**Hand-over after the visit to a kitchenware retailer**

They want a retro pop-up toaster with a pair of sandwich cages, for their own range. Their customers are small households and guest houses that want plain toast in the week and hot closed sandwiches at weekends, without a second appliance. The look is 1950s: rounded, pastel green and cream, with bright trim.

**Volume and price:** 120,000 a year. Factory cost at most 20 euro, for a shelf price near 80.

**Food:** two slices at once, up to 135 mm long and 25 mm thick, or two sandwiches 100 mm long, 20 mm thick and 80 g each. Thin slices must brown evenly too. Toast must rise at least 60 mm, caged sandwiches at least 40 mm.

**Use**
- At most 20 N on the lever.
- A cage opens with one hand, at 15 N or less.
- At least five browning levels. The user can stop at any time, warm up cold toast and allow for frozen bread.
- Crumbs come out without turning the toaster over.
- 15,000 cycles in a kitchen with steam and crumbs.

**Size and mass**
- Worktop space 325 x 210 mm, including everything that sticks out with the cages in, but not the cord.
- 340 mm high with the cages raised, to go under a shelf.
- 2.2 kg with cages and cord, where the parcel rate steps up.

**Mains and safety**
- 230 V, 50 Hz, earthed European sockets (CEE 7), at most 900 W at 230 V.
- EN 60335-1 and EN 60335-2-9, class I.
- They insist on two points: both poles open by at least 3 mm each when the time is up, even if food has jammed; and no more than 0.1 ohm from the earth pin to any metal that can be touched.

**Our means:** the usual ones of an appliance maker: machining, die casting, pressing and drawing, injection moulding, silicone and rubber, wire and spring work, laser cutting, welding, painting and plating, electronics assembly, and catalogue suppliers for the rest.

---

### What the food and the hand ask for

Two sandwiches, their cages and the moving part of the lift weigh about 4.3 N, by estimate. The lift must raise that, yet not throw a light slice. The hand has 20 N for everything: lifting spring, switch and friction. Jammed food must not keep the heaters on, so the switch can't depend on the food moving.

### Two slots abreast, lift at one end

One long slot would make a slim toaster. But two 135 mm slices end to end take 270 mm, and the lift needs 57 mm between chamber and shell end. That is 327 mm before the far end has any room, over the 325 allowed. So two slots lie side by side, their centres 50 mm apart, each 151 x 30 mm. One carriage serves both. A lift for each slot would double rod, springs, magnet and switch, which the cost aim rules out.

### Guards that close on the bread

With fixed guards 30 mm apart, a 10 mm slice can lean about 20 mm nearer to one heater than to the other. So each guard, two wire hoops welded to two rails, swings on its lower rail. A light hairpin spring closes the pair to about 10 mm at the top. The rising shelf's teeth push them open again. The teeth also form a V, rising 30° to each side, that centres the foot of the bread.

### A lift in two parts

The carriage slides on a 5 mm stainless rod and carries both shelves. Slots in the end walls stop it after 69 mm. The hand doesn't press the carriage but a slider on the same rod, which pushes through a buffer spring and can go 10 mm further.

The return spring has a rate of 0.112 N/mm. Stretched 42 mm at the top it pulls 4.8 N, and 111 mm at the bottom 12.5 N. A stronger one would lift full cages all the way, but it would add to the hand's load. The buffer spring gives 10 N, and 12.9 N when latched, enough to keep the carriage down against the return spring. A bought damper of 15 N s/m slows the rise.

The ball sits 44 mm off the rod. With a bore 65.6 mm long, the slider would lock only at a friction of 65.6 / (2 x 44) = 0.75. Yet on a dry rod a plain PPS bore would ask 23 to 26 N of the hand, so a PTFE-lined bush sits in each end of it.

### Two poles, one wedge, one magnet

A switch worked by the carriage would stay closed under jammed bread. Here a wedge on the slider spreads two phosphor-bronze blades against two fixed ones. At the end of the stroke a loose steel keeper lands on a holding magnet. When the coil is cut, the buffer spring lifts the slider 10 mm, whatever the carriage does. The wedge is then 4 mm wide between blade noses 5.1 mm apart, so both poles open fully, by 3.6 mm each. Silver-faced contacts are there for the 15,000 cycles at 3.5 A.

The magnet's 33 N is 2.6 times the buffer spring's 12.9 N.

### Heaters that also feed the timer

Three mica cards in series carry 5.15 m of ribbon at 12.6 ohm/m, which is 65 ohm: 230² / 65 = 814 W. A transformer for the timer would cost money and room. Instead, a tap at 2 of the 36 ribbon runs gives 230 x 2 / 36 = 12.8 V. The price is that the controls are connected to the mains. Flanges behind the panel therefore trap the knob and the three buttons: cancel, reheat and defrost.

### Cages that ride on the shelves

Each cage is two welded wire grids, hinged at their grips like a clothes peg. The wires spread below the top rods, so the closed grids lie parallel, 24 mm apart inside and 27.1 mm outside. That leaves 1.4 mm a side in the slot. Inturned feet carry the sandwich. The grips are PBT-GF30 and stay at least 4 mm above the top plate with the lift down. The torsion spring gives 105 N mm closed and 148 N mm open; 13 mm above the pin that is 8 to 11 N.

### Painted shell, bright rings

The shell is deep-drawn steel, 0.6 mm. At 1.0 mm it would weigh about 0.28 kg more and break the mass limit. A stainless top plate closes it. Below, a cream band sits between two bright rings. Polished metal rings would need forming and finishing all round; chrome-plated ABS needs one mould for both, which serves the cost aim. The base is flame-retardant PP with feet, air slots and hooks for the cord.

### Crumbs, air and earth

Crumbs fall through the chamber floor into a tray that pulls out at the side. The floor's six openings are 38 x 46 mm, with 4 mm bars between them. At 24 mm wide they would leave a 26 mm strip between the slots, where crumbs would lie. Air enters through the base and rises past the reflectors. The cord's earth goes to an M4 stud on the chamber, with leads on to shell and top plate. Guards and carriage have no lead and rely on their springs and on loose contact. The lever arm sits on plastic, where a steel one would have no earth path, so it is PPS-GF40. With 20 N on the ball, 19.5 mm from its socket, the 2 x 7 mm arm bears 24 N/mm², which is little for this plastic. The buttons, close to the live board, are plain black ABS without plating. The crumb tray sits on plastic too and has no earth path.

### Processes at 120,000 a year

- **Shell and top plate:** drawn, then pierced. Drawing asks for large corner radii.
- **Chamber, carriage and tray:** progressive dies, so one thickness each and bends of about one thickness. Walls beside the ribbons are stainless 430; floor and carriage are galvanised.
- **Mouldings:** even walls and draft. Slider and lever arm are PPS-GF40, the switch housing is PBT-GF30 V0.
- **Guards and grids:** wire bent from coil and resistance-welded where it crosses.
- **Bought:** heater set, magnet, damper, slider bushes, 133 °C thermal fuse, potentiometer, push switches, contacts, cord set, pads and fasteners.

### Order of assembly

1. Clamp the cord in the base.
2. Build the chamber with guards, cards, reflectors, carriage, damper and return spring, and screw it down.
3. Screw in the power board with magnet and switch. Bring in the slider with its bushes and spring and drop the rod through.
4. Stack ring, band and ring. Lower the shell, already fitted with top plate and controls, and drive four screws from below. The base's posts end 0.4 mm short, so the screws clamp the stack.
5. Snap the lever in through its slot, then add pads, tray and cages.

### Check against the brief

- **Slices 135 x 25 mm:** met, 151 x 30.
- **Sandwiches 100 x 20 mm:** met, 117 x 24 inside the cage.
- **Even browning of thin slices:** to be tested; the guards and the V centre them.
- **Rise of toast, 60 mm:** met with an oiled rod, 69 by estimate; to be tested with a dry one.
- **Rise of sandwiches, 40 mm:** to be tested. Estimates are 59 mm with an oiled rod and 48 with a dry one.
- **Lever, 20 N:** not shown with an oiled rod, as an estimate of 17 to 19 N leaves too little room, and missed with a dry one if the bushes' friction f passes 0.13. Near the end of the stroke the buffer spring gives 12.5 N and the wedge about 4 N. The ball's offset raises these 16.5 N to 16.5 / (1 - f / 0.75). Dry PTFE lining has an f of about 0.1 to 0.2, which makes 19 to 22.5 N. So the load itself has to come down, by softer switch blades, a gentler wedge or a ball nearer to the rod; a dry test must then confirm it.
- **Cage, 15 N:** met, 8 to 11 N where the fingers press.
- **Browning levels and functions:** to be tested. Six marks and three buttons are there, but the timer's circuit isn't designed yet.
- **Crumbs:** met in part. The tray takes what falls through the chamber floor, but some crumbs will stay on the 4 mm bars and at the chamber's ends, beyond the tray. The floor's ends must slope to the openings, and a crumb test must show how much still stays.
- **Space:** met, 292 x 187 mm of the 325 x 210, and 304 high of the 340 with the cages raised.
- **Mass:** to be weighed. The model comes to 2.0 kg, but stiffer guards, earth leads and the timer's electronics will add to that.
- **Power:** met, about 810 W of the 900 allowed, from CEE 7 sockets.
- **Both poles, 3 mm:** met, 3.6 each, also with the carriage jammed.
- **Earth, 0.1 ohm:** missed for guards, carriage and cages, estimated at 0.15 to 0.5 ohm, and for the crumb tray, the cages' pins and springs and the plating on plastic parts, which aren't earthed. Chamber, shell and top plate are wired, but not yet shown to pass: the cord's 1.5 m of 0.75 mm² core alone takes about 0.04 ohm. Guards and carriage need flexible earth leads, the tray a sprung contact, and each cage grid one on its shelf, where it can't brake the lift; each path must then be measured. Whether the plated trim and the cages' pins and springs may stay unearthed is a question for the retailer.
- **15,000 cycles, and the rest of the standards:** to be tested.
- **Cost:** not costed; whether it keeps to 20 euro must be worked out from suppliers' prices before release. The single lift, the heater tap and the plated rings serve it.

Weak spots, which I accept unless a change is named: at 207 V with a warm coil the magnet may hold only 1.2 times its load, which dirt on its poles can use up, so it needs a stronger coil or a larger core. A hard push, about 30 N, can bend a guard wire onto a ribbon; that can't stay, so guard wires and rails must be made stiffer, by a sum and a push test. The boards are drawn without the timer's electronics. There are no lamps, the cord store is short, the leads are loose, and the controls have to be fitted inside the shell. The leads must be tied clear of lift and hot chamber. A heat run must show that the fuse survives normal use.

### Open points

The model below doesn't have these changes yet.

- **Hold up its release:** earthing, guard stiffness, the lever's load, the magnet, the floor's ends, lead ties, the timer's circuit, the costing and every test named above, the lever's on a dry rod among them.

design.py (build123d, millimetres) builds the pieces and their assembly, and ends with product, the parts list, where each made piece names the folder of its shop programs. Its other words: bodies: what moves as one, the first standing still; joins: how the copies of a body hold; joints: a tree, each at 0 in the pose drawn; after: joints that move first; holds_by: the pair that keeps a setting, or hand, or load; loose: taken away before the rest moves; stops: copies that meet at the end of a range; followers: pushed along until they touch; springs: their two ends; cables: drawn only; order: each copy with the way it comes from, and how far; show: about six seconds of the product at work; comes_out: pulls right out; limbs: a latch, tab or flap that bends as part of its piece; yearly: how many are made in a year; spec: the ratings, loads, sizes and flows of such a product; turn: leaves its place by turning. Part 1 of 3:

FILE: design.py
"""Retro two-slot pop-up toaster, 230 V 810 W, with two sandwich cages."""
from functools import cache
from math import asin, cos, degrees, radians, sin, tan

from build123d import *


# Plan: an oval of four arcs, from which all outer pieces are set in
HALF_L, HALF_W, END_X = 133, 85, 55
END_R = HALF_L - END_X
SIDE_R = (END_X**2 + HALF_W**2 - END_R**2) / (2 * (HALF_W - END_R))
WALL, DRAFT, PLAY = 2, 1, 0.3  # mouldings

# Base, rings and band
BASE_Z, RIM_Z, BASE_LEAN, BASE_ARCS = 10, 23.5, 2, [(10, 58), (38.7, 30)]  # arcs: radius, turn
RING_H, RING_OUT, RING_IN, RING_WEB, RING_PLAY, BAND_H = 5, 2.8, 3, 2, 0.4, 25
BAND_Z = RIM_Z + RING_WEB
FEET = [(x, y) for x in (-88, 88) for y in (-52, 52)]
FOOT_Z, FOOT_D, FOOT_TAPER, PAD_D, PAD_H = 1, 13, 19, 10, 3
HOOK_X, HOOK_Y, HOOK_L, HOOK_W, HOOK_T, HOOK_Z = 51, 30, 16, 8, 1.6, 1.6
BADGE_W, BADGE_H, BADGE_T, BADGE_Z = 30, 12, 1.2, 40
TRAY_X, TRAY_Z, TRAY_H, TRAY_FRONT, TRAY_BACK, TRAY_T = 64, 15, 6.5, -50, 60, 0.5
TRAY_PEGS, DOOR_X, DOOR_INSET, RAIL_X, GUIDE_Y = [(-18, 66), (18, 66)], 66, 24, 40, 23
FLARE_Y, FLARE_L, FLARE_WAY, RAMP_Y, RAMP_WAY = 36, 15, 12, 38, 14  # guides and rails lead the tray in from the door
LEAF_ROOT, LEAF_Z, LEAF_SLIT, LEAF_OUT, LEAF_FLANK = 11, 3.2, 0.7, 2, 55  # the tray's two detent springs
PULL_W, PULL_OUT, PULL_H = 44, 14, 5.2  # the tray's pull
HANDLE_TOP = RIM_Z - (RING_H - RING_WEB) / 2 - PLAY
CORD_D, CORD_Y, CORD_Z, CORD_SLOT_X, CLAMP_X, CLAMP_Z, CLAMP_T, CLAMP_PITCH = 6.8, -4, 16.4, -79, -101, 19.5, 2.5, 17
SCREW_D, SCREW_L, PILOT_D, CLEAR_D, BOSS_D = 2.9, 9.5, 2.4, 3.2, 6  # ISO 7049 ST2.9

# Shell and top plate
SHELL_Z = BAND_Z + BAND_H + RING_WEB
SHELL_T, SHELL_LEAN, SHELL_ARCS = 0.6, 0.5, [(1460, 3.4), (92, 14), (30, 72.1)]
SCOOP_AT, SCOOP_R, SCOOP_WAY, SCOOP_LEAN, CREASE_R = (-147, -68, 87), 45, 36, 2, 4
LEVER_AT, LEVER_WAY = (-108, -44, 111), 30
LEVER_SLOT_Y, LEVER_SLOT_Z, LEVER_SLOT_W, LEVER_SLOT_LEAN = -43.7, (72, 166), 5, 1.1  # the slot follows the arm's way through the leaning scoop
LUG_R, LUG_WAY, LUG_Z, LUG_W, LUG_H, LUG_T, COLLAR_H = 68, 71, 53, 10, 12, 1.8, 1.3
LUGS = [Pos(s * END_X, 0) * Rot(Z=90 - s * 90 + a) * Pos(LUG_R, 0, LUG_Z) for s in (-1, 1) for a in (-LUG_WAY, LUG_WAY)]
TOP_INSET, TOP_Z, TOP_T, TOP_ARCS = 22, 178.6, 0.5, [(5, 68), (120, 22)]
PRONG_X, PRONG_W, PRONG_L, OPENING_INSET = 60, 6, 3, 28
SPADE_X, SPADE_W, SPADE_L, SHELL_TAB_Z = -30, 4.8, 9, 68  # earth tabs of top plate and shell
SLOT_Y, SLOT_L, SLOT_W, SLOT_R, LIP_Z, LIP_TAPER = 25, 151, 30, 5, 186, 25

# Controls, drawn in FRONT: x across, y up, z out of the panel's face, origin on the knob's axis
FRONT = Plane((-135, 0, 100), x_dir=(0, -1, 0), z_dir=(-1, 0, 0)).location
PANEL_R, PANEL_DOWN, PANEL_T, HUB_H = 27, 34, 1.6, 1
PANEL_PEGS, PEG_D, PEG_HEAD = [(-22, -6), (22, -6), (0, 17)], 3, 4.8
BEZEL_R, BEZEL_W, BEZEL_H, BEZEL_PEGS = 23, 5, 3, (20, 160)
MARKS, MARK_STEP, MARK_R = 6, 50, 14.5
KNOB_D, KNOB_TIP_D, KNOB_Z, KNOB_L = 13.5, 11, 1.5, 12.5
BUTTON_D, BUTTON_H, BUTTON_TRAVEL = 13.5, 2, 0.25
FLANGE_D, FLANGE_T, FLANGE_Z, KNOB_SEAT, BUTTON_SEAT = 15.2, 0.8, -1.3, -0.7, -1  # flanges trap knob and buttons behind the panel, with end play
BUTTONS = [(x, -23) for x in (-17, 0, 17)]  # cancel, reheat, defrost
BOARD_T, CONTROL_Z, CONTROL_W, CONTROL_Y = 1.6, -14, 46, (-30, 10)
CONTROL_SCREWS = [(x, y) for x in (-13, 13) for y in (-11.5, 4)]
SHAFT_D, SHAFT_FLAT, FLAT_L, POT_H, BUSH_D, BUSH_L, SHAFT_L = 6, 4.5, 7, 10, 7, 5, 15  # 9 mm potentiometer with a 6 mm D shaft
POT_PINS, POT_LUGS, POT_HOLE, POT_SLOT, TACT_H, TACT_BODY = [(x, -7.5) for x in (-2.5, 0, 2.5)], [(-4.8, 0), (4.8, 0)], 1.1, (2.2, 1.3), 5, 3.5
BALL_D, BALL_OUT, BALL_WALL, NECK_D, NECK_L, SEAM, BALL_PEG_Y = 17.4, 15.5, 1.8, 10, 12.5, 0.3, 4.2

# Heating chamber
SHEET_T, FLOOR_Z, FLOOR_X, FLOOR_Y, CHAMBER_X, CHAMBER_Y, CHAMBER_TOP = 0.8, 24, 97, 56, 76, 58, 178
CHAMBER_SCREWS, STUD_AT = [(x, y) for x in (-86, 86) for y in (-36, 36)], (-86, 22)
FUSE_AT, FUSE_OUT, FUSE_D, FUSE_L, CLIP_T, RIVET_D = (83, 8), 8, 5.5, 26, 0.5, 3  # the fuse lies on the steel that bears on the base
REFLECTOR_T, REFLECTOR_Y, REFLECTOR_Z, TAB_Z, TAB_W, TAB_L = 0.5, 53.25, (26, 172), (38, 154), 7, 4
CARD_Y, CARD_X, CARD_Z, MICA_T, EAR_X, EAR_H, STRAP_PITCH, STRAP_W = 49, 75.5, (52, 171), 0.8, 79.5, 12, 36, 5
RIBBON_X, RIBBON_Z, RIBBON_W, RIBBON_T, RUNS, EYELET_X, TERMINAL_X = 66, (62, 164), 0.9, 0.1, 9, 70, 84  # four faces in series: 5.15 m at 12.6 ohm/m hot
RUN_PITCH = (RIBBON_Z[1] - RIBBON_Z[0]) / (RUNS - 1)
RUN_Z = [RIBBON_Z[0] + k * RUN_PITCH for k in range(RUNS)]
TAP_Z = RUN_Z[-3]  # two of the 36 runs from neutral: 12.9 V
CARD_GROW, GUARD_GROW = 0.5, 0.8  # headroom in the end walls for cards and guards, which grow more in the heat than the walls

# Bread guards. Each swings on its lower rail: a hairpin spring closes it on the bread, and the rising shelf's teeth push it open
WIRE_D, WIRE_BEND, WELD, RAIL_W, RAIL_T, TENON_W, TENON_X, TENON_HOLE = 1.6, 2.4, 0.02, 5, 1.5, 2.6, 80, 3.2
GUARD_Z, GUARD_H, GUARD_TOP, GUARD_SWING, CRANK_Z, CRANK_WAY = 36, 132, (3, 12), (-0.3, 4.3), (27, 46), 8
GUARD_CRANK, GUARD_WIRE_Y = (CRANK_Z[1] - CRANK_Z[0]) * tan(radians(CRANK_WAY)), (RAIL_T + WIRE_D) / 2 - WELD
GUARD_Y = (SLOT_W + WIRE_D) / 2 + GUARD_CRANK + GUARD_WIRE_Y  # open, the guards are as wide as the slot
GUARDS = [Pos(0, y) * Rot(Z=a) * Pos(0, -GUARD_Y, GUARD_Z) for y in (-SLOT_Y, SLOT_Y) for a in (0, 180)]
HAIRPIN_D, HAIRPIN_BEND, HAIRPIN_Y, HAIRPIN_Z, HAIRPIN_EYE_Z, HAIRPIN_L, HAIRPIN_PRELOAD = 1, 2, 12, 26.4, 32, 146, 7  # 0.15 N open, 0.06 N shut
HAIRPIN_JOG, HAIRPIN_JOG_Z = 2.3, 152  # each leg is cranked through the wall, which keeps it on its rail

# Lift
UP, DOWN, LATCH = 48, 21, 10  # the carriage's travel from where it is drawn, and the slider's further travel
ROD_AT, ROD_D, ROD_BORE, ROD_Z, ROD_CHAMFER, SEAT_Z = (-89, -22), 5, 5.3, (12, 186), 1.2, 21
RETURN_AT, HOOK_PITCH, HOOK_HOLE = (ROD_AT[0], -8), 6.6, 3.5  # each hook of the return spring goes round the bridge between two holes
DAMPER_AT, DAMPER_D, DAMPER_L, DAMPER_COLLAR, DAMPER_ROD_D, DAMPER_ROD_L, E_CLIP = (ROD_AT[0], 7), 12, 78, (15, 1.5), 3, 81, (6, 2.3, 0.6)
CARRIAGE_X, CARRIAGE_Y, CARRIAGE_Z, CARRIAGE_T, LUG_TIP = -81, (-42, 37), (48, 128), 1.2, -96
LOWER_LUG, GUIDE_LUG, DAMPER_LUG, HEAD_Y = (-29, -1), (-29, -15), (1, 13), (-28, 14)  # from and to in y; the last is the end wall's top flange
RETURN_Z = (CARRIAGE_Z[0] + CARRIAGE_T + PLAY, CHAMBER_TOP - SHEET_T - PLAY)  # drawn without the hooks' tips
SHELF_Z, SHELF_H, SHELF_T, HEEL_H = 77, 12, 0.8, 27  # the heel is tall enough for a hand that presses the cage down
TEETH, TOOTH_PITCH, TOOTH_W, TOOTH_RISE = 8, 18, 12, 30  # the teeth form a V that centres the bread's foot
TOOTH_L = (SLOT_W - SHELF_T * sin(radians(TOOTH_RISE))) / 2 / cos(radians(TOOTH_RISE))
SLIDER_Z, DECK_Z, DECK_T, RIB_H, FORK_PLAY = (CARRIAGE_Z[0] + CARRIAGE_T + LATCH + 2, CARRIAGE_Z[1] - CARRIAGE_T), 105, 2.5, 8, 0.25
SLEEVE_D, SLEEVE_L, SLEEVE_WALL = 7, 5, 1.1  # PTFE-lined bushes, pressed in flush with both ends of the slider's guide tube
SLEEVE_Z = (SLIDER_Z[0], SLIDER_Z[1] - SLEEVE_L)
ARM_H, ARM_T, ARM_END, SOCKET_FROM, SOCKET_TO = 7, 2, 28, 4, 22
FINGER_FROM, FINGER_TO, FINGER_T, FINGER_H = 13, 25.5, 1.3, 5  # the catch that holds the arm in the slider
BARB, BARB_L, BARB_H, BARB_BACK = 0.65, 2.6, 2.2, 50  # its sloping back lets go at about 35 N, for service
# The return spring (12.5 to 4.8 N; its free length allows for 1 N of initial tension) lifts two loaded cages; the damper keeps it from throwing a light slice.
# The buffer spring (10 to 12.9 N) opens the switch even when bread jams the carriage.
SPRINGS = {"Return spring": dict(wire=0.8, outer=11.2, active_coils=33, free_length=37, fitted_length=RETURN_Z[1] - RETURN_Z[0], ends="hooks"),
           "Buffer spring": dict(wire=0.9, outer=12.5, active_coils=15, free_length=91, fitted_length=DECK_Z - CARRIAGE_Z[0] - CARRIAGE_T, ends="closed")}

# Switch, magnet and power board
POWER_Z, POWER_R, POWER_BACK, POWER_Y, POWER_SCREWS = 32, 71, -98, 48, [(-104, -43), (-104, 39)]
SWITCH_X, SWITCH_Y, MAGNET_Y, MAGNET_H, MAGNET_W = -106, -20, 16, 22, 8
BLADE_Y, BLADE_W, BLADE_T, FIXED_T, BLADE_FOOT, BLADE_ROOT, LEG_L, BLADE_SLOT = 8, 8, 0.25, 0.4, 10.5, 3.4, 3.5, (8.8, 0.8)
CONTACT_Z, CONTACT_H, CONTACT_GAP, NOSE_Z, NOSE_IN, NOSE_FROM, NOSE_TO = 36, 0.6, 3.6, 28, 5.5, 16, 33
FIXED_Y = BLADE_Y + (BLADE_T + FIXED_T) / 2 + 2 * CONTACT_H + CONTACT_GAP
POLES = [Pos(SWITCH_X, SWITCH_Y, POWER_Z) * Rot(Z=a) for a in (180, 0)]  # live, neutral
HOUSE_BACK, HOUSE_L, HOUSE_Y, HOUSE_H, HOUSE_T, HOUSE_DRAFT = -6.75, 14.2, 18.3, 41.3, 1.4, 0.5
COMB_W, COMB_T, COMB_Z, HOUSE_EAR = 1.7, 1.2, 10, 7  # three staggered ribs set each blade upright
WEDGE_W, WEDGE_TIP, WEDGE_L, WEDGE_H = 13.4, 2.4, 8, 10  # pushes each nose 1.6 further than its contacts need
WEDGE_Z = POWER_Z + NOSE_Z + DOWN + LATCH - 1.5
KEEPER_Z, KEEPER_SIZE, KEEPER_T, KEEPER_FLOAT = POWER_Z + MAGNET_H + DOWN + LATCH, (17, 20), 2, 0.5  # it hangs loose, and so lies flat on the poles
KEEPER_PITCH, KEEPER_PEG_D, KEEPER_HEAD = 13, 2.5, (4.4, 1)
WIRE_PADS = {"live in": (-114.5, -33.4), "live out": (-116, -25), "neutral out": (-116, -15), "neutral in": (-114.5, -4.5), "tap": (-111.5, 36)}
HEADER_AT, LEAD_PADS = (-104.5, 30), [(-20.3, y) for y in (-7.2, -3.6, 0)]  # three leads join the two boards
MAGNET_PINS = [(x, y) for x in (-4.5, 4.5) for y in (-3.75, 3.75)]

# Sandwich cage, drawn about the middle between its two top rods
CAGE_Z, CAGE_ROD_D, CAGE_ROD_Y, CAGE_ROD_END, CAGE_X, STEP_X, STEP_Z, UPRIGHT_PITCH = 222, 3, 9, 84, 72, 59.5, -24, 30.5
LAP, CAGE_FOOT = 7, 17  # wire ends lie along what they are welded to
SPLAY = 14  # the wires spread from the rod to the step, so that the grids lie parallel round a 24 mm sandwich
SPLAY_Y, LAP_R = -STEP_Z * tan(radians(SPLAY)), (CAGE_ROD_D + WIRE_D) / 2 - WELD
CAGE_WIRE_Y, CAGE_WIRE_Z = CAGE_ROD_Y - LAP_R * cos(radians(SPLAY)), -LAP_R * sin(radians(SPLAY))
CAGE_SEAT = SHELF_Z + (CAGE_WIRE_Y + SPLAY_Y) * tan(radians(TOOTH_RISE)) + (SHELF_T + WIRE_D) / 2 / cos(radians(TOOTH_RISE))  # in the shelf's V
CAGE_H = CAGE_Z + CAGE_WIRE_Z - CAGE_SEAT
CAGES = [Pos(0, -SLOT_Y, CAGE_Z), Pos(0, SLOT_Y, CAGE_Z) * Rot(Z=180)]  # both stand level on their shelves, grips at opposite ends
GRIP_X, WING_L, WING_T, WING_Z, WING_Y, WING_R, WING_TURN, WING_CORNER = -82.5, 60, 2.5, 18, 3.5, 23, 48, 11
BEAD_H, BEAD_W, BEAD_END = 0.9, 1.2, 2.5
BLOCK_Z, BLOCK_L, BLOCK_RAKE, BLOCK_Y, BLOCK_LEAN, CAP_D, CAP_L, CAP_DEPTH = -5, 25, 29, 13.5, 12, 6.5, 11, 8
PIVOT_Z, PIN_D, PIN_L, PIN_HEAD, PIN_CHAMFER = 14, 3, 37, (5.2, 1.2), 0.4
KNUCKLE_R, KNUCKLE_W, KNUCKLES, CAGE_OPEN = 3.6, 3, {"Front": (-5.5, -26.5), "Rear": (-8.9, -23.1)}, 16
KEY_T, KEY_W, KEY_L, KEY_BLEND, KEY_DEPTH = 1.2, 5.9, 12, 3.6, 17.5  # the rod's flattened end
KEY_HOLES, KEY_HOLE_D, KEY_PEG_D, KEY_HEAD = (3, 8.5), 2.5, 2.3, (3.8, 0.9)  # from that end; the grip's pegs are staked through them
COIL_X, COIL_WIRE, COIL_R, COIL_PITCH, COIL_TURNS, COIL_LEG, COIL_SPREAD, COIL_PRELOAD = -16, 1.2, 3, 1.3, 6, 10, 12, 40

ON = (Align.CENTER, Align.CENTER, Align.MIN)
CUT, KEEP = Mode.SUBTRACT, Mode.INTERSECT
LEVER = Pos(LEVER_AT) * Rot(Z=LEVER_WAY)  # x runs along the lever arm into the toaster
TANGENT = degrees(asin(END_X / (SIDE_R - END_R)))
CORE = 72  # the inset from which oval bodies are flat


# ---------------------------------------------------------------- shapes that several pieces share
def oval(inset):
    r = END_R - inset
    x, y = END_X + r * sin(radians(TANGENT)), r * cos(radians(TANGENT))
    with BuildSketch() as plan:
        with BuildLine():
            for s in (-1, 1):
                ThreePointArc((s * x, -y), (s * (HALF_L - inset), 0), (s * x, y))
                ThreePointArc((-x, s * y), (0, s * (HALF_W - inset)), (x, s * y))
        make_face()
    return plan.sketch


def oval_ring(section):
    """A section (x outward from the oval, y up) taken round the four arcs."""
    arcs = [((s * END_X, 0, 0), END_R, TANGENT - s * 90, 180 - 2 * TANGENT) for s in (-1, 1)]
    arcs += [((0, s * (HALF_W - SIDE_R), 0), SIDE_R, s * 90 - TANGENT, 2 * TANGENT) for s in (-1, 1)]
    with BuildPart() as ring:
        for centre, radius, start, turn in arcs:
            revolve((Pos(centre) * Rot(Z=start) * Pos(radius, 0) * Rot(X=90) * section).faces(), Axis(centre, (0, 0, 1)), turn)
    return ring.part


def contour(inset, z, lean, arcs, skin=0, way=1):
    """Section of a dome (way 1) or bowl (-1) whose wall leaves its rim at a lean and turns in by tangent arcs."""
    rim = Vector(-inset - skin * cos(radians(lean)), z - way * skin * sin(radians(lean)))
    with BuildSketch() as section:
        with BuildLine():
            at, heading = rim, Vector(-sin(radians(lean)), way * cos(radians(lean)))
            for radius, turn in arcs:
                arc = JernArc(at, heading, radius - skin, way * turn)
                at, heading = arc @ 1, arc % 1
            Polyline(at, (-CORE, at.Y), (-CORE, rim.Y), rim)
        make_face()
    return section.sketch


def oval_body(section):
    box = section.bounding_box()
    with BuildPart() as body:
        add(oval_ring(section))
        with BuildSketch(Plane.XY.offset(box.min.Y)):
            add(oval(CORE))
        extrude(amount=box.size.Y)
    return body.part


@cache
def bowl(skin=0):
    return oval_body(contour(0, RIM_Z, BASE_LEAN, BASE_ARCS, skin, -1))


@cache
def dome(skin=0):
    return oval_body(contour(0, SHELL_Z, SHELL_LEAN, SHELL_ARCS, skin))


def strip(points, t, r=None):
    """Section of bent sheet along its middle line; the inside radius is one thickness unless given."""
    with BuildSketch() as section:
        with BuildLine():
            FilletPolyline(*points, radius=(r or t) + t / 2)
        trace(line_width=t)
    return section.sketch


def wire(path, d):
    with BuildPart() as bent:
        with BuildSketch(Plane(path @ 0, z_dir=path % 0)):
            Circle(d / 2)
        sweep(path=path)
    return bent.part


def bent_wire(points, d=WIRE_D, radius=WIRE_BEND):
    return wire(Wire(FilletPolyline(*points, radius=radius).edges()), d)


def post(d, h, draft=DRAFT, mode=Mode.ADD):
    """A drafted round boss that ends at the current location, d across there, and reaches h down."""
    Cone(d / 2 + h * tan(radians(draft)), d / 2, h, align=(Align.CENTER, Align.CENTER, Align.MAX), mode=mode)


def pilot(depth):
    """A cored hole for a tapping screw, from the current location down."""
    Cone(PILOT_D / 2 - depth * tan(radians(0.6)), PILOT_D / 2, depth, align=(Align.CENTER, Align.CENTER, Align.MAX), mode=CUT)


def rib(length, t, h):
    with BuildPart() as body:
        with BuildSketch():
            Rectangle(t, length)
        extrude(amount=-h, taper=-DRAFT)
    return body.part


# ---------------------------------------------------------------- base and trim
def foot(skin=0):
    with BuildPart() as cone:
        with BuildSketch(Plane.XY.offset(FOOT_Z)):
            Circle(FOOT_D / 2 - skin)
        extrude(amount=BASE_Z + 8, taper=-FOOT_TAPER)
        if skin:
            split(bisect_by=Plane.XY.offset(PAD_H + 0.8 * skin))
        else:
            fillet(cone.edges().group_by(Axis.Z)[0], 0.6)
    return cone.part


def door(play):
    """The part of the bowl's rear wall that comes out with the crumb tray."""
    with BuildPart() as room:
        with BuildSketch(Plane.XY.offset(BASE_Z - 5)):
            Rectangle(2 * (DOOR_X + play), HALF_W + 5, align=(Align.CENTER, Align.MIN))
        extrude(amount=RIM_Z, taper=-3)
        with BuildSketch():
            add(oval(DOOR_INSET + play))
        extrude(amount=2 * RIM_Z, mode=CUT)
    return room.part


def hook_window():
    with BuildPart() as window:
        with BuildSketch(Plane.XY.offset(HOOK_Z + HOOK_T)):
            with Locations((HOOK_X, 0)):
                Rectangle(HOOK_L + 1, HOOK_W + 1, align=(Align.MIN, Align.CENTER))
        extrude(amount=BASE_Z + WALL, taper=-3)
    return window.part

def hook():
    """Cord hook: a stem with a rib behind it, a tongue and a nub that keeps the cord on."""
    with BuildPart() as body:
        with BuildSketch(Plane.XY.offset(HOOK_Z)):
            with Locations((HOOK_X + HOOK_L / 2 - WALL / 2, 0)):
                RectangleRounded(HOOK_L + WALL, HOOK_W, 1)
        extrude(amount=HOOK_T)
        with BuildSketch(Plane.XY.offset(HOOK_Z + HOOK_T)):
            with Locations((HOOK_X, 0)):
                RectangleRounded(2 * WALL, HOOK_W, 1)
                Rectangle(WALL + 5, 1.3, align=(Align.MAX, Align.CENTER))
        extrude(amount=BASE_Z - HOOK_Z - 1, taper=-DRAFT)
        add(hook_window(), mode=CUT)
        with BuildSketch(Plane.XY.offset(HOOK_Z + HOOK_T)):
            with Locations((HOOK_X + HOOK_L - 1.8, 0)):
                SlotOverall(HOOK_W - 1, 3, rotation=90)
        extrude(amount=HOOK_T, taper=15)
    return body.part


HOOKS = [Rot(Z=a) * Pos(0, y) for a in (0, 180) for y in (-HOOK_Y, HOOK_Y)]
CLAMP_SCREWS = [(CLAMP_X, CORD_Y + s * CLAMP_PITCH / 2) for s in (-1, 1)]
POST_BORE, POST_SEAT, POST_SHORT = 6.6, LUG_Z - 3, 0.4  # the posts end short of the lugs, so that the screws clamp rings and band

def make_base():
    floor = BASE_Z + WALL
    bosses = [(CHAMBER_SCREWS, FLOOR_Z, floor + 0.5), (CLAMP_SCREWS, CLAMP_Z, floor - 0.2),
              ([*POWER_SCREWS, (SWITCH_X, MAGNET_Y)], POWER_Z - BOARD_T, floor + 2)]  # the last props the board under the magnet
    with BuildPart() as fittings:
        with Locations((-RAIL_X, 0, TRAY_Z), (RAIL_X, 0, TRAY_Z)):
            add(rib(-2 * TRAY_FRONT, 1.3, 4))
        split(bisect_by=Plane(Pos(0, RAMP_Y, TRAY_Z) * Rot(X=-RAMP_WAY)), keep=Keep.BOTTOM)
        for points, top, _ in bosses:
            with Locations([(*p, top) for p in points]):
                post(BOSS_D, top - BASE_Z, 0.6)
        with Locations([lug * Pos(0, 0, -POST_SHORT) for lug in LUGS]):
            post(POST_BORE + 2 * WALL, LUG_Z - POST_SHORT - BASE_Z, 0.6)
        with Locations((*ROD_AT, SEAT_Z)):
            post(ROD_D + 2 * WALL, SEAT_Z - BASE_Z)
        with Locations((CLAMP_X, CORD_Y, CORD_Z - CORD_D / 2)):
            add(rib(CLAMP_PITCH - 4, WALL, 2))  # saddle for the cord
        with Locations(Pos(*DAMPER_AT, FLOOR_Z - DAMPER_COLLAR[1]) * Rot(Z=90)):
            add(rib(DAMPER_D - 2, 1.3, FLOOR_Z - BASE_Z - 2))  # keeps the damper's collar against the floor plate
        with BuildSketch(Plane.XY.offset(TRAY_Z + TRAY_H)):  # side guides of the tray, and their funnel beyond the cord hook's window
            add(Pos(TRAY_X + 1.2, 0) * strip([(0, -GUIDE_Y), (0, GUIDE_Y - 5), (6 * tan(radians(FLARE_WAY)), GUIDE_Y + 1)], 1.3))
            with Locations(Pos(TRAY_X + 1.2, FLARE_Y) * Rot(Z=-FLARE_WAY)):
                Rectangle(1.3, FLARE_L, align=(Align.CENTER, Align.MIN))
            mirror(about=Plane.YZ)
        extrude(amount=-TRAY_H - 4, taper=-DRAFT)
        with Locations(Pos(0, TRAY_FRONT - 0.7, TRAY_Z + 3) * Rot(Z=90)):
            add(rib(30, 1.3, 7))  # its stop
        with BuildPart(mode=CUT):
            Box(2 * HALF_L, 2 * HALF_W, RIM_Z - 1, align=ON)
            add(bowl(WALL / 2), mode=CUT)
    with BuildPart() as base:
        add(bowl())
        with Locations(FEET):
            add(foot())
        add(bowl(WALL), mode=CUT)
        with Locations(FEET):
            add(foot(WALL), mode=CUT)
            Cylinder(PAD_D / 2 - 0.4, PAD_H, align=ON, mode=CUT)  # squeezes the rubber pad
        add(door(PLAY), mode=CUT)
        with Locations(HOOKS):
            add(hook_window(), mode=CUT)
            add(hook())
        with BuildSketch():  # air inlets and the cord's way out
            with GridLocations(7, 34, 9, 2):
                SlotOverall(22, 3, rotation=90)
            with Locations((0, -60)), GridLocations(7, 0, 15, 1):
                SlotOverall(8, 3, rotation=90)
            with Locations((91, 0)), GridLocations(0, 7, 1, 7):
                SlotOverall(22, 3)
            with Locations((-115.5, 0)), GridLocations(0, 6, 1, 8):
                SlotOverall(11, 2.5)  # under the boards
            with Locations((CORD_SLOT_X, CORD_Y)):
                SlotOverall(20, CORD_D + 2)
        extrude(amount=RIM_Z, mode=CUT)
        fillet(base.edges().filter_by(Plane.XY).filter_by(lambda e: (e.center() - (CORD_SLOT_X, CORD_Y, BASE_Z)).length < 11), 0.8)
        add(fittings.part)
        for points, top, bottom in bosses:
            with Locations([(*p, top) for p in points]):
                pilot(top - bottom)
        with Locations((*ROD_AT, ROD_Z[0])):
            Cylinder(ROD_D / 2 + PLAY, SEAT_Z, align=ON, mode=CUT)  # the guide rod stands in here, shut in by the top plate
        with Locations(LUGS):
            Cylinder(1.7, 10, mode=CUT)
            with Locations((0, 0, POST_SEAT - LUG_Z)):
                post(POST_BORE, POST_SEAT - BASE_Z, 0.6, CUT)
    return base.part


def make_trim_ring():
    with BuildSketch() as section:
        with Locations((RING_PLAY, 0)):
            Rectangle(RING_OUT - RING_PLAY, RING_H, align=(Align.MIN, Align.CENTER))
        fillet(section.vertices().group_by(Axis.X)[-1], 2.1)
        with Locations((RING_PLAY, 0)):
            Rectangle(RING_IN + RING_PLAY, RING_WEB, align=(Align.MAX, Align.CENTER))  # the web that the stack clamps
    return oval_ring(section.sketch)


def make_band():
    lean = BAND_H * tan(radians(0.6))
    with BuildSketch() as section:
        Polygon((0, 0), (-lean, BAND_H), (-WALL - lean, BAND_H), (-WALL, 0), align=None)
    return oval_ring(section.sketch)


def badge_seat(out=0):
    """The band's outer face at the control end, in the badge's own place."""
    lean = tan(radians(0.6))
    with BuildPart() as seat:
        with Locations((-END_X, 0, BAND_Z)):
            Cone(END_R + out, END_R + out - lean * BAND_H, BAND_H, align=ON)
    return Pos(HALF_L, 0, -BADGE_Z) * seat.part


def make_badge():
    with BuildPart() as badge:
        with BuildSketch(Plane.YZ.offset(3)):
            SlotOverall(BADGE_W, BADGE_H)
        extrude(amount=-6, taper=3)
        add(badge_seat(BADGE_T), mode=KEEP)
        add(badge_seat(), mode=CUT)
    return badge.part


def make_crumb_tray():
    t, half = TRAY_T, TRAY_T / 2
    nose, bend = -GUIDE_Y - LEAF_OUT / tan(radians(LEAF_FLANK)), 1.5 * t * tan(radians(LEAF_FLANK / 2)) - GUIDE_Y
    with BuildPart() as tray:
        with BuildSketch(Plane.XZ.offset(-TRAY_BACK)):
            add(strip([(half - TRAY_X, TRAY_H), (half - TRAY_X, half), (TRAY_X - half, half), (TRAY_X - half, TRAY_H)], t))
        extrude(amount=TRAY_BACK - TRAY_FRONT - 2 * t)
        with BuildSketch(Plane.YZ):
            add(strip([(TRAY_FRONT + half, TRAY_H), (TRAY_FRONT + half, half), (0, half)], t))
        extrude(amount=TRAY_X - 4 * t, both=True)
        with BuildSketch(Plane.YZ):  # each side is slit into a leaf whose nose clicks behind the guide's end
            with Locations((nose - 5, LEAF_Z - LEAF_SLIT)):
                Rectangle(LEAF_ROOT - nose + 5, LEAF_SLIT, align=Align.MIN)
                Rectangle(bend - nose + 5, TRAY_H, align=Align.MIN)
        extrude(amount=TRAY_X, both=True, mode=CUT)
        with BuildSketch(Plane.XY.offset(LEAF_Z)):
            add(Pos(TRAY_X - half, 0) * strip([(0, LEAF_ROOT), (0, -GUIDE_Y), (LEAF_OUT, nose), (0, nose - LEAF_OUT)], t))
            split(bisect_by=Plane.XZ.offset(-bend))
            mirror(about=Plane.YZ)
        extrude(amount=TRAY_H - LEAF_Z)
        with BuildSketch():
            with Locations((0, TRAY_BACK)):
                RectangleRounded(50, 21, 4)
            with Locations(TRAY_PEGS):
                Circle(PEG_D / 2 + 0.1, mode=CUT)
        extrude(amount=t)
    return tray.part


def make_tray_handle(staked=True):
    with BuildPart() as pull:  # a fingertip hooks under its rim
        for skin, mode in ((0, Mode.ADD), (WALL, CUT)):
            with BuildSketch(Plane.XY.offset(HANDLE_TOP - skin)):
                with Locations((0, HALF_W)):
                    RectangleRounded(PULL_W - 2 * skin, 2 * (PULL_OUT - skin), 6 - skin)
            extrude(amount=-PULL_H, taper=-DRAFT if skin else DRAFT, mode=mode)
        add(bowl(WALL / 2), mode=CUT)
    with BuildPart() as handle:
        add(bowl())
        add(bowl(WALL), mode=CUT)
        add(door(0), mode=KEEP)
        split(bisect_by=Plane.XY.offset(HANDLE_TOP), keep=Keep.BOTTOM)
        add(pull.part)
        with Locations([(*p, TRAY_Z) for p in TRAY_PEGS]):
            post(4.4, 3.4)
            Cylinder(PEG_D / 2, TRAY_T + (0 if staked else (PEG_HEAD / PEG_D)**2), align=ON)
            if staked:
                with Locations((0, 0, TRAY_T)):
                    Cylinder(PEG_HEAD / 2, 1, align=ON)
    return handle.part


def make_cord_clamp():
    with BuildPart() as clamp:
        with BuildSketch():
            SlotOverall(CLAMP_PITCH + 7, 7, rotation=90)
            with GridLocations(0, CLAMP_PITCH, 1, 2):
                Circle(CLEAR_D / 2, mode=CUT)
        extrude(amount=CLAMP_T)
        with BuildSketch():
            with GridLocations(4, 0, 2, 1):
                Rectangle(1.5, CORD_D + 2)  # ribs that squeeze the cord by a fifth
        extrude(amount=-1.2, taper=12)
    return clamp.part


# ---------------------------------------------------------------- shell and top plate
@cache
def shell_form(skin):
    """The drawn shape, skin below the outer face, with the scoop for the lever."""
    with BuildPart() as scoop:
        with BuildSketch(Plane.XZ):
            with Locations((0, 60)):
                SlotCenterToCenter(120, 2 * (SCOOP_R + skin), rotation=90)
            split(bisect_by=Plane.YZ, keep=Keep.BOTTOM)
        revolve(axis=Axis.Z)
    with BuildPart() as form:
        add(dome(skin))
        with Locations(Pos(SCOOP_AT) * Rot(Z=SCOOP_WAY) * Rot(Y=SCOOP_LEAN)):
            add(scoop.part, mode=CUT)
        fillet(form.edges().filter_by(GeomType.BSPLINE), CREASE_R - skin)
    return form.part


def prong_lanes(w):
    with BuildSketch() as lanes:
        with GridLocations(2 * PRONG_X, 0, 2, 1):
            Rectangle(w, 2 * HALF_W)
        with GridLocations(2 * (HALF_L - TOP_INSET), 0, 2, 1):
            Rectangle(20, w)
    return lanes.sketch


def spade_lane(w):
    return Pos(SPADE_X, HALF_W / 2) * Rectangle(w, HALF_W, mode=Mode.PRIVATE)


def shell_opening():
    with BuildSketch() as opening:
        add(oval(TOP_INSET - 0.2))
        add(prong_lanes(PRONG_W + 1) + spade_lane(SPADE_W + 1), mode=KEEP)
        add(oval(OPENING_INSET))
    return opening.sketch


def shell_windows():
    """What is pierced in the control end, drawn in y and z."""
    with BuildSketch() as windows:
        with Locations((LEVER_SLOT_Y, sum(LEVER_SLOT_Z) / 2)):
            SlotOverall(LEVER_SLOT_Z[1] - LEVER_SLOT_Z[0], LEVER_SLOT_W, rotation=90 - LEVER_SLOT_LEAN)
        with Locations((0, FRONT.position.Z)):  # behind the panel
            RectangleRounded(15, 16, 2)  # 2.5 of air round the potentiometer
            with Locations(BUTTONS[1]):
                Circle(FLANGE_D / 2 + 0.5)
            with Locations(BUTTONS[::2] + CONTROL_SCREWS):
                Circle(BOSS_D / 2 + 0.5)
            with Locations(PANEL_PEGS):
                Circle(PEG_D / 2 + 0.15)
    return windows.sketch


def make_shell():
    with BuildPart() as shell:
        add(shell_form(0))
        add(shell_form(SHELL_T), mode=CUT)
        with BuildSketch(Plane.XY.offset(TOP_Z - 10)):
            add(shell_opening())
        extrude(amount=20, mode=CUT)
        with BuildSketch(Plane.YZ.offset(-HALF_L - 2)):
            add(shell_windows())
        extrude(amount=40, mode=CUT)
    return shell.part


def make_shell_lug():
    out = END_R - SHELL_T - LUG_R - 0.3 - LUG_T / 2
    with BuildPart() as lug:
        with BuildSketch(Plane.XZ):
            add(strip([(-5, LUG_T / 2), (out, LUG_T / 2), (out, LUG_H)], LUG_T))
        extrude(amount=LUG_W / 2, both=True)
        Cylinder((3 + LUG_T) / 2, LUG_T + COLLAR_H, align=ON)  # drawn collar, tapped M3
        Cylinder(1.5, LUG_H, mode=CUT)
    return lug.part


def bread_slots(grow=0):
    with BuildSketch() as slots:
        with GridLocations(0, 2 * SLOT_Y, 1, 2):
            RectangleRounded(SLOT_L + 2 * grow, SLOT_W + 2 * grow, SLOT_R + grow)
    return slots.sketch


@cache
def top_form(skin):
    """The crown, skin below its outer face, with a sunk lip round each slot."""
    with BuildPart() as form:
        add(oval_body(contour(TOP_INSET, TOP_Z, 0, TOP_ARCS, skin)))
        with BuildSketch(Plane.XY.offset(LIP_Z - skin)):
            add(bread_slots(0.5 + skin * tan(radians(45 - LIP_TAPER / 2))))
        extrude(amount=12, taper=-LIP_TAPER, mode=CUT)
    return form.part


def make_top_plate(bent=True):
    under = SHELL_T + 1.1  # from the rim down to the middle of a bent prong
    with BuildSketch() as section:
        with Locations((-TOP_INSET, TOP_Z)):
            Rectangle(TOP_T, under + (0 if bent else PRONG_L), align=Align.MAX)
        if bent:
            with BuildSketch() as toe:
                add(contour(0, SHELL_Z, SHELL_LEAN, SHELL_ARCS, SHELL_T))
                add(contour(0, SHELL_Z, SHELL_LEAN, SHELL_ARCS, SHELL_T + TOP_T), mode=CUT)
                with Locations((-TOP_INSET - TOP_T, TOP_Z)):
                    Rectangle(PRONG_L, 10, align=(Align.MIN, Align.MAX), mode=KEEP)
    with BuildPart() as plate:
        add(oval_ring(section.sketch))
        with BuildSketch():
            add(prong_lanes(PRONG_W))
        extrude(amount=TOP_Z, mode=KEEP)
        add(top_form(0) - top_form(TOP_T))
        with BuildSketch(Plane.XY.offset(TOP_Z)):  # one prong stays straight, for a 4.8 x 0.5 earth receptacle
            add(oval(TOP_INSET) - oval(TOP_INSET + TOP_T))
            add(spade_lane(SPADE_W), mode=KEEP)
        extrude(amount=-SPADE_L)
        with BuildSketch(Plane.XY.offset(TOP_Z)):
            add(bread_slots())
        extrude(amount=20, mode=CUT)
    return plate.part


# ---------------------------------------------------------------- controls
def panel_block(inset=0):
    with BuildPart() as block:
        with BuildSketch(Plane.XY.offset(-inset)) as face:
            with Locations((0, inset - PANEL_DOWN)):
                Rectangle(2 * (PANEL_R - inset), PANEL_DOWN - inset, align=(Align.CENTER, Align.MIN))
            fillet(face.vertices().group_by(Axis.Y)[0], 10 - inset)
            Circle(PANEL_R - inset)
        extrude(amount=-12, taper=-DRAFT)
    return block.part


BEZEL_AT = [(BEZEL_R * cos(radians(a)), BEZEL_R * sin(radians(a))) for a in BEZEL_PEGS]


def make_control_panel(staked=True):
    outside, inside, heads = (FRONT.inverse() * dome(skin) for skin in (0, SHELL_T, SHELL_T + 1))
    with BuildPart() as pegs:  # heat-staked behind the shell
        with Locations([(*p, -1) for p in PANEL_PEGS]):
            post(PEG_D, 12, -0.6)
        add(FRONT.inverse() * dome(SHELL_T + (1 if staked else (PEG_HEAD / PEG_D)**2)), mode=CUT)
        if staked:
            with BuildPart():
                with Locations([(*p, 0) for p in PANEL_PEGS]):
                    Cylinder(PEG_HEAD / 2, 24)
                add(inside, mode=KEEP)
                add(heads, mode=CUT)
    with BuildPart() as panel:
        add(panel_block())
        fillet(panel.edges().group_by(Axis.Z)[-1], 1)
        add(panel_block(PANEL_T), mode=CUT)
        add(outside, mode=CUT)
        Cone(KNOB_D / 2 + 3, KNOB_D / 2 + 2, HUB_H, align=ON)
        add(pegs.part)
        with Locations([Pos(*p, CONTROL_Z) * Rot(X=180) for p in CONTROL_SCREWS]):
            post(2 * SCREW_D, -CONTROL_Z - 1, 0.6)
            pilot(-CONTROL_Z - PANEL_T)
        for places, d, seat in (([(0, 0)], KNOB_D, KNOB_SEAT), (BUTTONS, BUTTON_D, BUTTON_SEAT)):
            with Locations([(*p, seat) for p in places]):
                Cylinder(d / 2 + PLAY, 4 * PANEL_T, mode=CUT)
                post(FLANGE_D + 2 * PLAY, PANEL_T + seat, mode=CUT)
        with Locations(BEZEL_AT):
            Cylinder(1.1, 2 * PANEL_T, mode=CUT)
        with PolarLocations(MARK_R, MARKS, 90 - MARK_STEP * (MARKS - 1) / 2, MARK_STEP * MARKS):
            Box(5, 1, 0.6, mode=CUT)  # browning marks
    return panel.part


def make_dial_bezel(staked=True):
    with BuildPart() as bezel:
        with BuildSketch():
            SlotArc(CenterArc((0, 0), BEZEL_R, 4, 172, mode=Mode.PRIVATE), BEZEL_W)
        extrude(amount=BEZEL_H)
        fillet(bezel.edges().group_by(Axis.Z)[-1], 2)
        with Locations(BEZEL_AT):
            Cylinder(1, 2 * (PANEL_T + (0 if staked else 1.5)))  # pegs, heat-staked
            if staked:
                with Locations((0, 0, -PANEL_T - 0.3)):
                    Cylinder(1.6, 0.6)
    return bezel.part


def make_knob():
    shaft_end = CONTROL_Z + POT_H + SHAFT_L - KNOB_Z
    with BuildPart() as knob:
        Cone(KNOB_D / 2, KNOB_TIP_D / 2, KNOB_L, align=ON)
        fillet(knob.edges().group_by(Axis.Z)[-1], 1.2)
        post(KNOB_D, KNOB_Z - FLANGE_Z)
        with Locations((0, 0, FLANGE_Z - KNOB_Z)):
            post(FLANGE_D, FLANGE_T)  # the knob can't be pulled off the shaft, whose circuit is on the mains
        post(BUSH_D + 2 * PLAY, KNOB_L, mode=CUT)
        with BuildSketch(Plane.XY.offset(shaft_end)):  # slides on the 6 mm D shaft
            Circle(SHAFT_D / 2 + 0.06)
            with Locations((0, SHAFT_FLAT - SHAFT_D / 2 + 0.06)):
                Rectangle(SHAFT_D, SHAFT_D, align=(Align.CENTER, Align.MIN), mode=CUT)
        extrude(amount=-shaft_end, taper=-0.6, mode=CUT)
        with Locations((0, 0, shaft_end - FLAT_L + PLAY)):
            post(SHAFT_D + 0.3, FLAT_L, mode=CUT)
        with Locations((0, 2.2, KNOB_L)):
            Box(1, 3.8, 0.8, mode=CUT)  # pointer
    return knob.part


def make_button():
    with BuildPart() as button:
        with Locations((0, 0, BUTTON_H)):
            post(BUTTON_D - 0.2, BUTTON_H - FLANGE_Z)
        fillet(button.edges().group_by(Axis.Z)[-1], 1.2)
        with Locations((0, 0, FLANGE_Z)):
            post(FLANGE_D, FLANGE_T)
        with Locations((0, 0, BUTTON_H - PANEL_T)):
            post(BUTTON_D - 3.6, 5, mode=CUT)
        with Locations(Pos(0, 0, CONTROL_Z + TACT_H) * Rot(X=180)):
            post(2.8, 1 - CONTROL_Z - TACT_H)  # stem to the switch
    return button.part


def make_control_board():
    with BuildPart() as board:
        with BuildSketch():
            with Locations((0, sum(CONTROL_Y) / 2)):
                RectangleRounded(CONTROL_W, CONTROL_Y[1] - CONTROL_Y[0], 2)
            with Locations(CONTROL_SCREWS):
                Circle(CLEAR_D / 2, mode=CUT)
            with Locations(POT_PINS):
                Circle(POT_HOLE / 2, mode=CUT)
            with Locations(POT_LUGS):
                SlotOverall(*POT_SLOT, rotation=90, mode=CUT)
        extrude(amount=BOARD_T)
    return board.part


def make_ball_half():
    with BuildPart() as half:
        Sphere(BALL_D / 2, rotation=(0, 90, 0))
        Cylinder(NECK_D / 2, NECK_L, rotation=(0, 90, 0), align=ON)
        Sphere(BALL_D / 2 - BALL_WALL, rotation=(0, 90, 0), mode=CUT)
        Box(NECK_L, ARM_T + 0.1, ARM_H + 0.1, align=(Align.MIN, Align.CENTER, Align.CENTER), mode=CUT)
        split(bisect_by=Plane.XY.offset(SEAM / 2))
        with BuildPart():  # a peg and its socket, cemented
            with Locations([Pos(0, s * (BALL_PEG_Y + 0.8)) * Rot(X=180) for s in (-1, 1)]):
                post(5.6, BALL_D / 2)
            Sphere(BALL_D / 2 - BALL_WALL / 2, rotation=(0, 90, 0), mode=KEEP)
        with Locations((0, BALL_PEG_Y)):
            Cylinder(1, 6)
        chamfer(half.edges().sort_by(Axis.Z)[0], 0.3)
        with Locations((0, -BALL_PEG_Y)):
            Cylinder(1.1, 7, mode=CUT)
    return half.part

def make_lever_arm():
    with BuildPart() as arm:
        with BuildSketch(Plane.XZ) as outline:
            with Locations((-BALL_OUT, 0)):
                Rectangle(BALL_OUT + ARM_END, ARM_H, align=(Align.MIN, Align.CENTER))
                chamfer(outline.vertices().group_by(Axis.X)[-1], 1)
                Circle(BALL_D / 2 - BALL_WALL - 0.15)  # shut in the ball
            with Locations((SOCKET_FROM, 0)):
                Rectangle(4, ARM_H + 2, align=(Align.MAX, Align.CENTER))  # stops on the socket's mouth
            with Locations((FINGER_TO + 0.1, 0)):
                Rectangle(BARB_L + 2 * PLAY, BARB_H + 0.4, align=(Align.MAX, Align.CENTER), mode=CUT)  # for the slider's barb
        extrude(amount=ARM_T / 2, both=True)
    return arm.part


# ---------------------------------------------------------------- heating chamber
def make_floor_plate():
    half = SHEET_T / 2
    with BuildPart() as floor:
        with BuildSketch(Plane.YZ):
            add(strip([(half - FLOOR_Y, 7), (half - FLOOR_Y, half), (FLOOR_Y - half, half), (FLOOR_Y - half, 7)], SHEET_T))
        extrude(amount=CHAMBER_X - 2, both=True)
        with BuildSketch():
            RectangleRounded(2 * FLOOR_X, 88, 5)
        extrude(amount=SHEET_T)
        with BuildSketch():
            with GridLocations(42, 2 * SLOT_Y, 3, 2):
                RectangleRounded(38, 46, 3)  # crumbs fall through, air comes up; only narrow bars stay over the tray
            add(foot_holes(rod_play=0.4))
        extrude(amount=SHEET_T, mode=CUT)
    return floor.part

def foot_holes(rod_play):
    with BuildSketch() as holes:
        with Locations(CHAMBER_SCREWS):
            Circle(CLEAR_D / 2 + 0.2)
        with Locations(STUD_AT):
            Circle(2.25)
        with Locations(ROD_AT):
            Circle(ROD_D / 2 + rod_play)
        with Locations(DAMPER_AT):
            Circle(DAMPER_D / 2 + 0.2)
        with Locations(FUSE_AT, -Vector(FUSE_AT)):
            Circle(RIVET_D / 2 + 0.05)
    return holes.sketch


def hook_holes():
    with BuildSketch() as holes:
        with Locations(RETURN_AT), GridLocations(0, HOOK_PITCH, 1, 2):
            Circle(HOOK_HOLE / 2)
    return holes.sketch


def slot_holes():
    """What is pierced in an end wall for one bread slot, drawn in y and z about its middle."""
    low, high = SHELF_Z - SHELF_H - DOWN, SHELF_Z - 2 * SHELF_T + UP
    wide, shut = ((Rot(X=-a) * Pos(0, GUARD_CRANK + s * RAIL_T / 2, GUARD_H + TENON_W / 2)).position.Y for a, s in zip(GUARD_SWING, (-1, 1)))
    with BuildSketch() as holes:
        with Locations(Pos(0, SHELF_Z) * Rot(Z=TOOTH_RISE) * Pos(TOOTH_L / 2, 0)):
            SlotCenterToCenter(TOOTH_L, 2.4)  # the shelf's teeth go in here
        with Locations((-GUARD_Y, GUARD_Z)):
            Circle(TENON_HOLE / 2)
        with Locations(((wide + shut) / 2 - GUARD_Y, 0)), Locations((0, GUARD_Z + GUARD_H - PLAY + GUARD_GROW / 2), (-HAIRPIN_D, HAIRPIN_JOG_Z)):
            RectangleRounded(shut - wide, TENON_W + 4 * PLAY + GUARD_GROW, 0.25)  # the upper one's ends stop the guard; its spring passes through the lower
        mirror(about=Plane.YZ)
        with Locations((0, (low + high) / 2)):
            RectangleRounded(2.2, high - low, 0.4)  # its ends stop the carriage
        with Locations((0, HAIRPIN_EYE_Z)):
            Circle(RIVET_D / 2 + 0.05)
    return holes.sketch


def make_end_wall():
    x, low, high = -CHAMBER_X - SHEET_T / 2, FLOOR_Z + 1.5 * SHEET_T, CHAMBER_TOP - SHEET_T / 2
    web = (low + 1.5 * SHEET_T, high - 1.5 * SHEET_T)
    with BuildPart() as wall:
        for z, way, (start, end) in ((low, 1, (-44, 44)), (high, -1, HEAD_Y)):
            with BuildSketch(Plane.XZ.offset(-end)):
                add(strip([(-FLOOR_X, z), (x, z), (x, z + 9 * way)], SHEET_T))
            extrude(amount=end - start)
        with BuildSketch(Plane.YZ.offset(-CHAMBER_X)) as plate:
            with Locations((0, sum(web) / 2)):
                Rectangle(2 * CHAMBER_Y, web[1] - web[0])
            chamfer(plate.vertices().group_by(Axis.Y)[-1], 10)
        extrude(amount=-SHEET_T)
        with BuildSketch(Plane.YZ.offset(-CHAMBER_X)):
            with GridLocations(2 * SLOT_Y, 0, 2, 1):
                add(slot_holes())
            for z, grow in ((RIBBON_Z[0], 0), (TAP_Z, CARD_GROW), (RIBBON_Z[1], CARD_GROW)):  # a card stands on its lowest ear
                with Locations([(y, z) for y in (-CARD_Y, 0, CARD_Y)]):
                    Circle(3.8)  # 3 mm of air round the terminal
                    with Locations((0, grow / 2)):
                        Rectangle(MICA_T + 0.4, EAR_H + 0.2 + grow)
            with Locations([(s * (REFLECTOR_Y + 0.2), z) for s in (-1, 1) for z in TAB_Z]):
                Rectangle(1.1, TAB_W + 0.3)
        extrude(amount=-SHEET_T, mode=CUT)
        with BuildSketch(Plane.XY.offset(FLOOR_Z)):
            add(foot_holes(rod_play=0.1))
        extrude(amount=2 * SHEET_T, mode=CUT)
        with BuildSketch(Plane.XY.offset(CHAMBER_TOP)):
            add(hook_holes())
            with Locations(ROD_AT, DAMPER_AT):
                Circle(ROD_D / 2 + 0.1)
        extrude(amount=-SHEET_T, mode=CUT)
    return wall.part


def make_reflector(bent=True):
    x = CHAMBER_X + SHEET_T + REFLECTOR_T / 2
    with BuildPart() as reflector:
        with BuildSketch(Plane.YZ):
            add(strip([(0, REFLECTOR_Z[0]), (0, REFLECTOR_Z[1]), (-6, REFLECTOR_Z[1])], REFLECTOR_T))
        extrude(amount=CHAMBER_X, both=True)
        with BuildSketch(*[Plane.XY.offset(z) for z in TAB_Z]):
            if bent:
                add(strip([(-x, TAB_L), (-x, 0), (x, 0), (x, TAB_L)], REFLECTOR_T))
            else:
                Rectangle(2 * (x + TAB_L - 0.3), REFLECTOR_T)
        extrude(amount=TAB_W / 2, both=True)
    return reflector.part


CARD_FACES = [Plane.XZ.offset(face) for face in (MICA_T / 2, -MICA_T / 2 - RIBBON_T)]


def make_mica_card():
    with BuildPart() as card:
        with BuildSketch(Plane.XZ):  # mica straps hold the ribbon to the card
            with Locations((0, sum(CARD_Z) / 2)), GridLocations(STRAP_PITCH, 0, 3, 1):
                Rectangle(STRAP_W, CARD_Z[1] - CARD_Z[0])
        extrude(amount=MICA_T, both=True)
        with BuildSketch(*CARD_FACES):
            with Locations((0, sum(RIBBON_Z) / 2)):
                Rectangle(2 * CARD_X, RIBBON_Z[1] - RIBBON_Z[0] + 3 * RIBBON_W)
        extrude(amount=RIBBON_T, mode=CUT)
        with BuildSketch(Plane.XZ):
            with Locations((0, sum(CARD_Z) / 2)):
                Rectangle(2 * CARD_X, CARD_Z[1] - CARD_Z[0])
            with Locations([(0, z) for z in (*RIBBON_Z, TAP_Z)]):
                RectangleRounded(2 * EAR_X, EAR_H, 2.5)
                with GridLocations(2 * EYELET_X, 0, 2, 1):
                    Circle(1, mode=CUT)
            with Locations([(-RIBBON_X, z) for z in RUN_Z]):
                Circle(RIBBON_W, mode=CUT)
        extrude(amount=MICA_T / 2, both=True)
    return card.part


def make_heater(outer):
    """One ribbon, riveted on at each ear. An outer card has it on its -y face; on the centre card each run goes through the mica and back on the other face."""
    steps = [z + RUN_PITCH / 2 for z in RUN_Z[:-1]]
    if outer:
        faces = [([(-(-1)**k * RIBBON_X, z) for k, z in enumerate(steps)], [(1, RIBBON_Z[0]), (-1, RIBBON_Z[1]), (-1, TAP_Z)])]
    else:
        faces = [([(RIBBON_X, z) for z in steps[1 - n::2]], [(1, RIBBON_Z[n])]) for n in (0, 1)]
    with BuildPart() as ribbon:
        for face, (risers, ears) in zip(CARD_FACES, faces):
            with BuildSketch(face):
                with Locations([(0, z) for z in RUN_Z]):
                    Rectangle(2 * RIBBON_X + RIBBON_W, RIBBON_W)
                with Locations(risers):
                    Rectangle(RIBBON_W, RUN_PITCH)
                with Locations([(s * (RIBBON_X + TERMINAL_X) / 2, z) for s, z in ears]):
                    Rectangle(TERMINAL_X - RIBBON_X, 1.5 * RIBBON_W)
            extrude(amount=RIBBON_T)
            with Locations([Pos(s * EYELET_X, 0, z) * Rot(X=90) for s, z in ears]):
                Cylinder(1, MICA_T)
                with Locations([(0, 0, s * (MICA_T / 2 + 0.2)) for s in (-1, 1)]):
                    Cylinder(2, 0.4)
        if not outer:
            with Locations([(-RIBBON_X, 0, z) for z in RUN_Z]):
                Box(RIBBON_T, MICA_T, RIBBON_W)
    return ribbon.part


def make_guard_rail():
    with BuildPart() as rail:
        with BuildSketch(Plane.XZ):
            RectangleRounded(2 * CHAMBER_X - 1, RAIL_W, 0.3)  # with end play for the heat
            SlotOverall(2 * TENON_X, TENON_W)  # tenons ride in the end walls
        extrude(amount=RAIL_T / 2, both=True)
    return rail.part


GUARD_LEG = [(0, -4), (0, CRANK_Z[0]), (GUARD_CRANK, CRANK_Z[1]), (GUARD_CRANK, GUARD_H + GUARD_TOP[0]),
             (GUARD_CRANK - (GUARD_TOP[1] - GUARD_TOP[0]) * tan(radians(CRANK_WAY)), GUARD_H + GUARD_TOP[1])]  # the top leans back to lead the bread in
GUARD_WIRE = [(s * TOOTH_PITCH, y, z) for s in (-1, 1) for y, z in GUARD_LEG[::-s]]
GUARD_WIRE_X = [(k - (TEETH - 1) / 2) * TOOTH_PITCH for k in range(2, TEETH, 4)]  # each leg of a hoop faces a tooth


def make_guard_wire():
    return bent_wire(GUARD_WIRE)


HAIRPIN_SEAT = GUARD_Y - GUARD_CRANK + RAIL_T / 2
HAIRPIN_LEG = Vector(0, HAIRPIN_SEAT + HAIRPIN_D / 2 - HAIRPIN_Y, GUARD_Z + GUARD_H - RAIL_W / 2 - HAIRPIN_Z).normalized() * HAIRPIN_L
HAIRPIN_EYE = (RIVET_D + HAIRPIN_D) / 2 + 0.05
HAIRPIN_STOPS = [(-HAIRPIN_JOG, HAIRPIN_Z + HAIRPIN_LEG.Z), (-HAIRPIN_JOG, HAIRPIN_JOG_Z + HAIRPIN_JOG / 2), (0, HAIRPIN_JOG_Z - HAIRPIN_JOG / 2), (0, HAIRPIN_Z)]  # x and z, from the tip down
HAIRPIN_SIDE = [*[(x, HAIRPIN_Y + (z - HAIRPIN_Z) * HAIRPIN_LEG.Y / HAIRPIN_LEG.Z, z) for x, z in HAIRPIN_STOPS], (0, HAIRPIN_EYE, HAIRPIN_Z), (0, HAIRPIN_EYE, HAIRPIN_EYE_Z + HAIRPIN_EYE)]
HAIRPIN = [(x, -y, z) for x, y, z in HAIRPIN_SIDE] + HAIRPIN_SIDE[::-1]


def make_guard_spring():
    """Riveted to the far wall by its eye; its legs pass through the wall and press on the upper rails of both guards, and so earth them too."""
    return bent_wire(HAIRPIN, HAIRPIN_D, HAIRPIN_BEND)
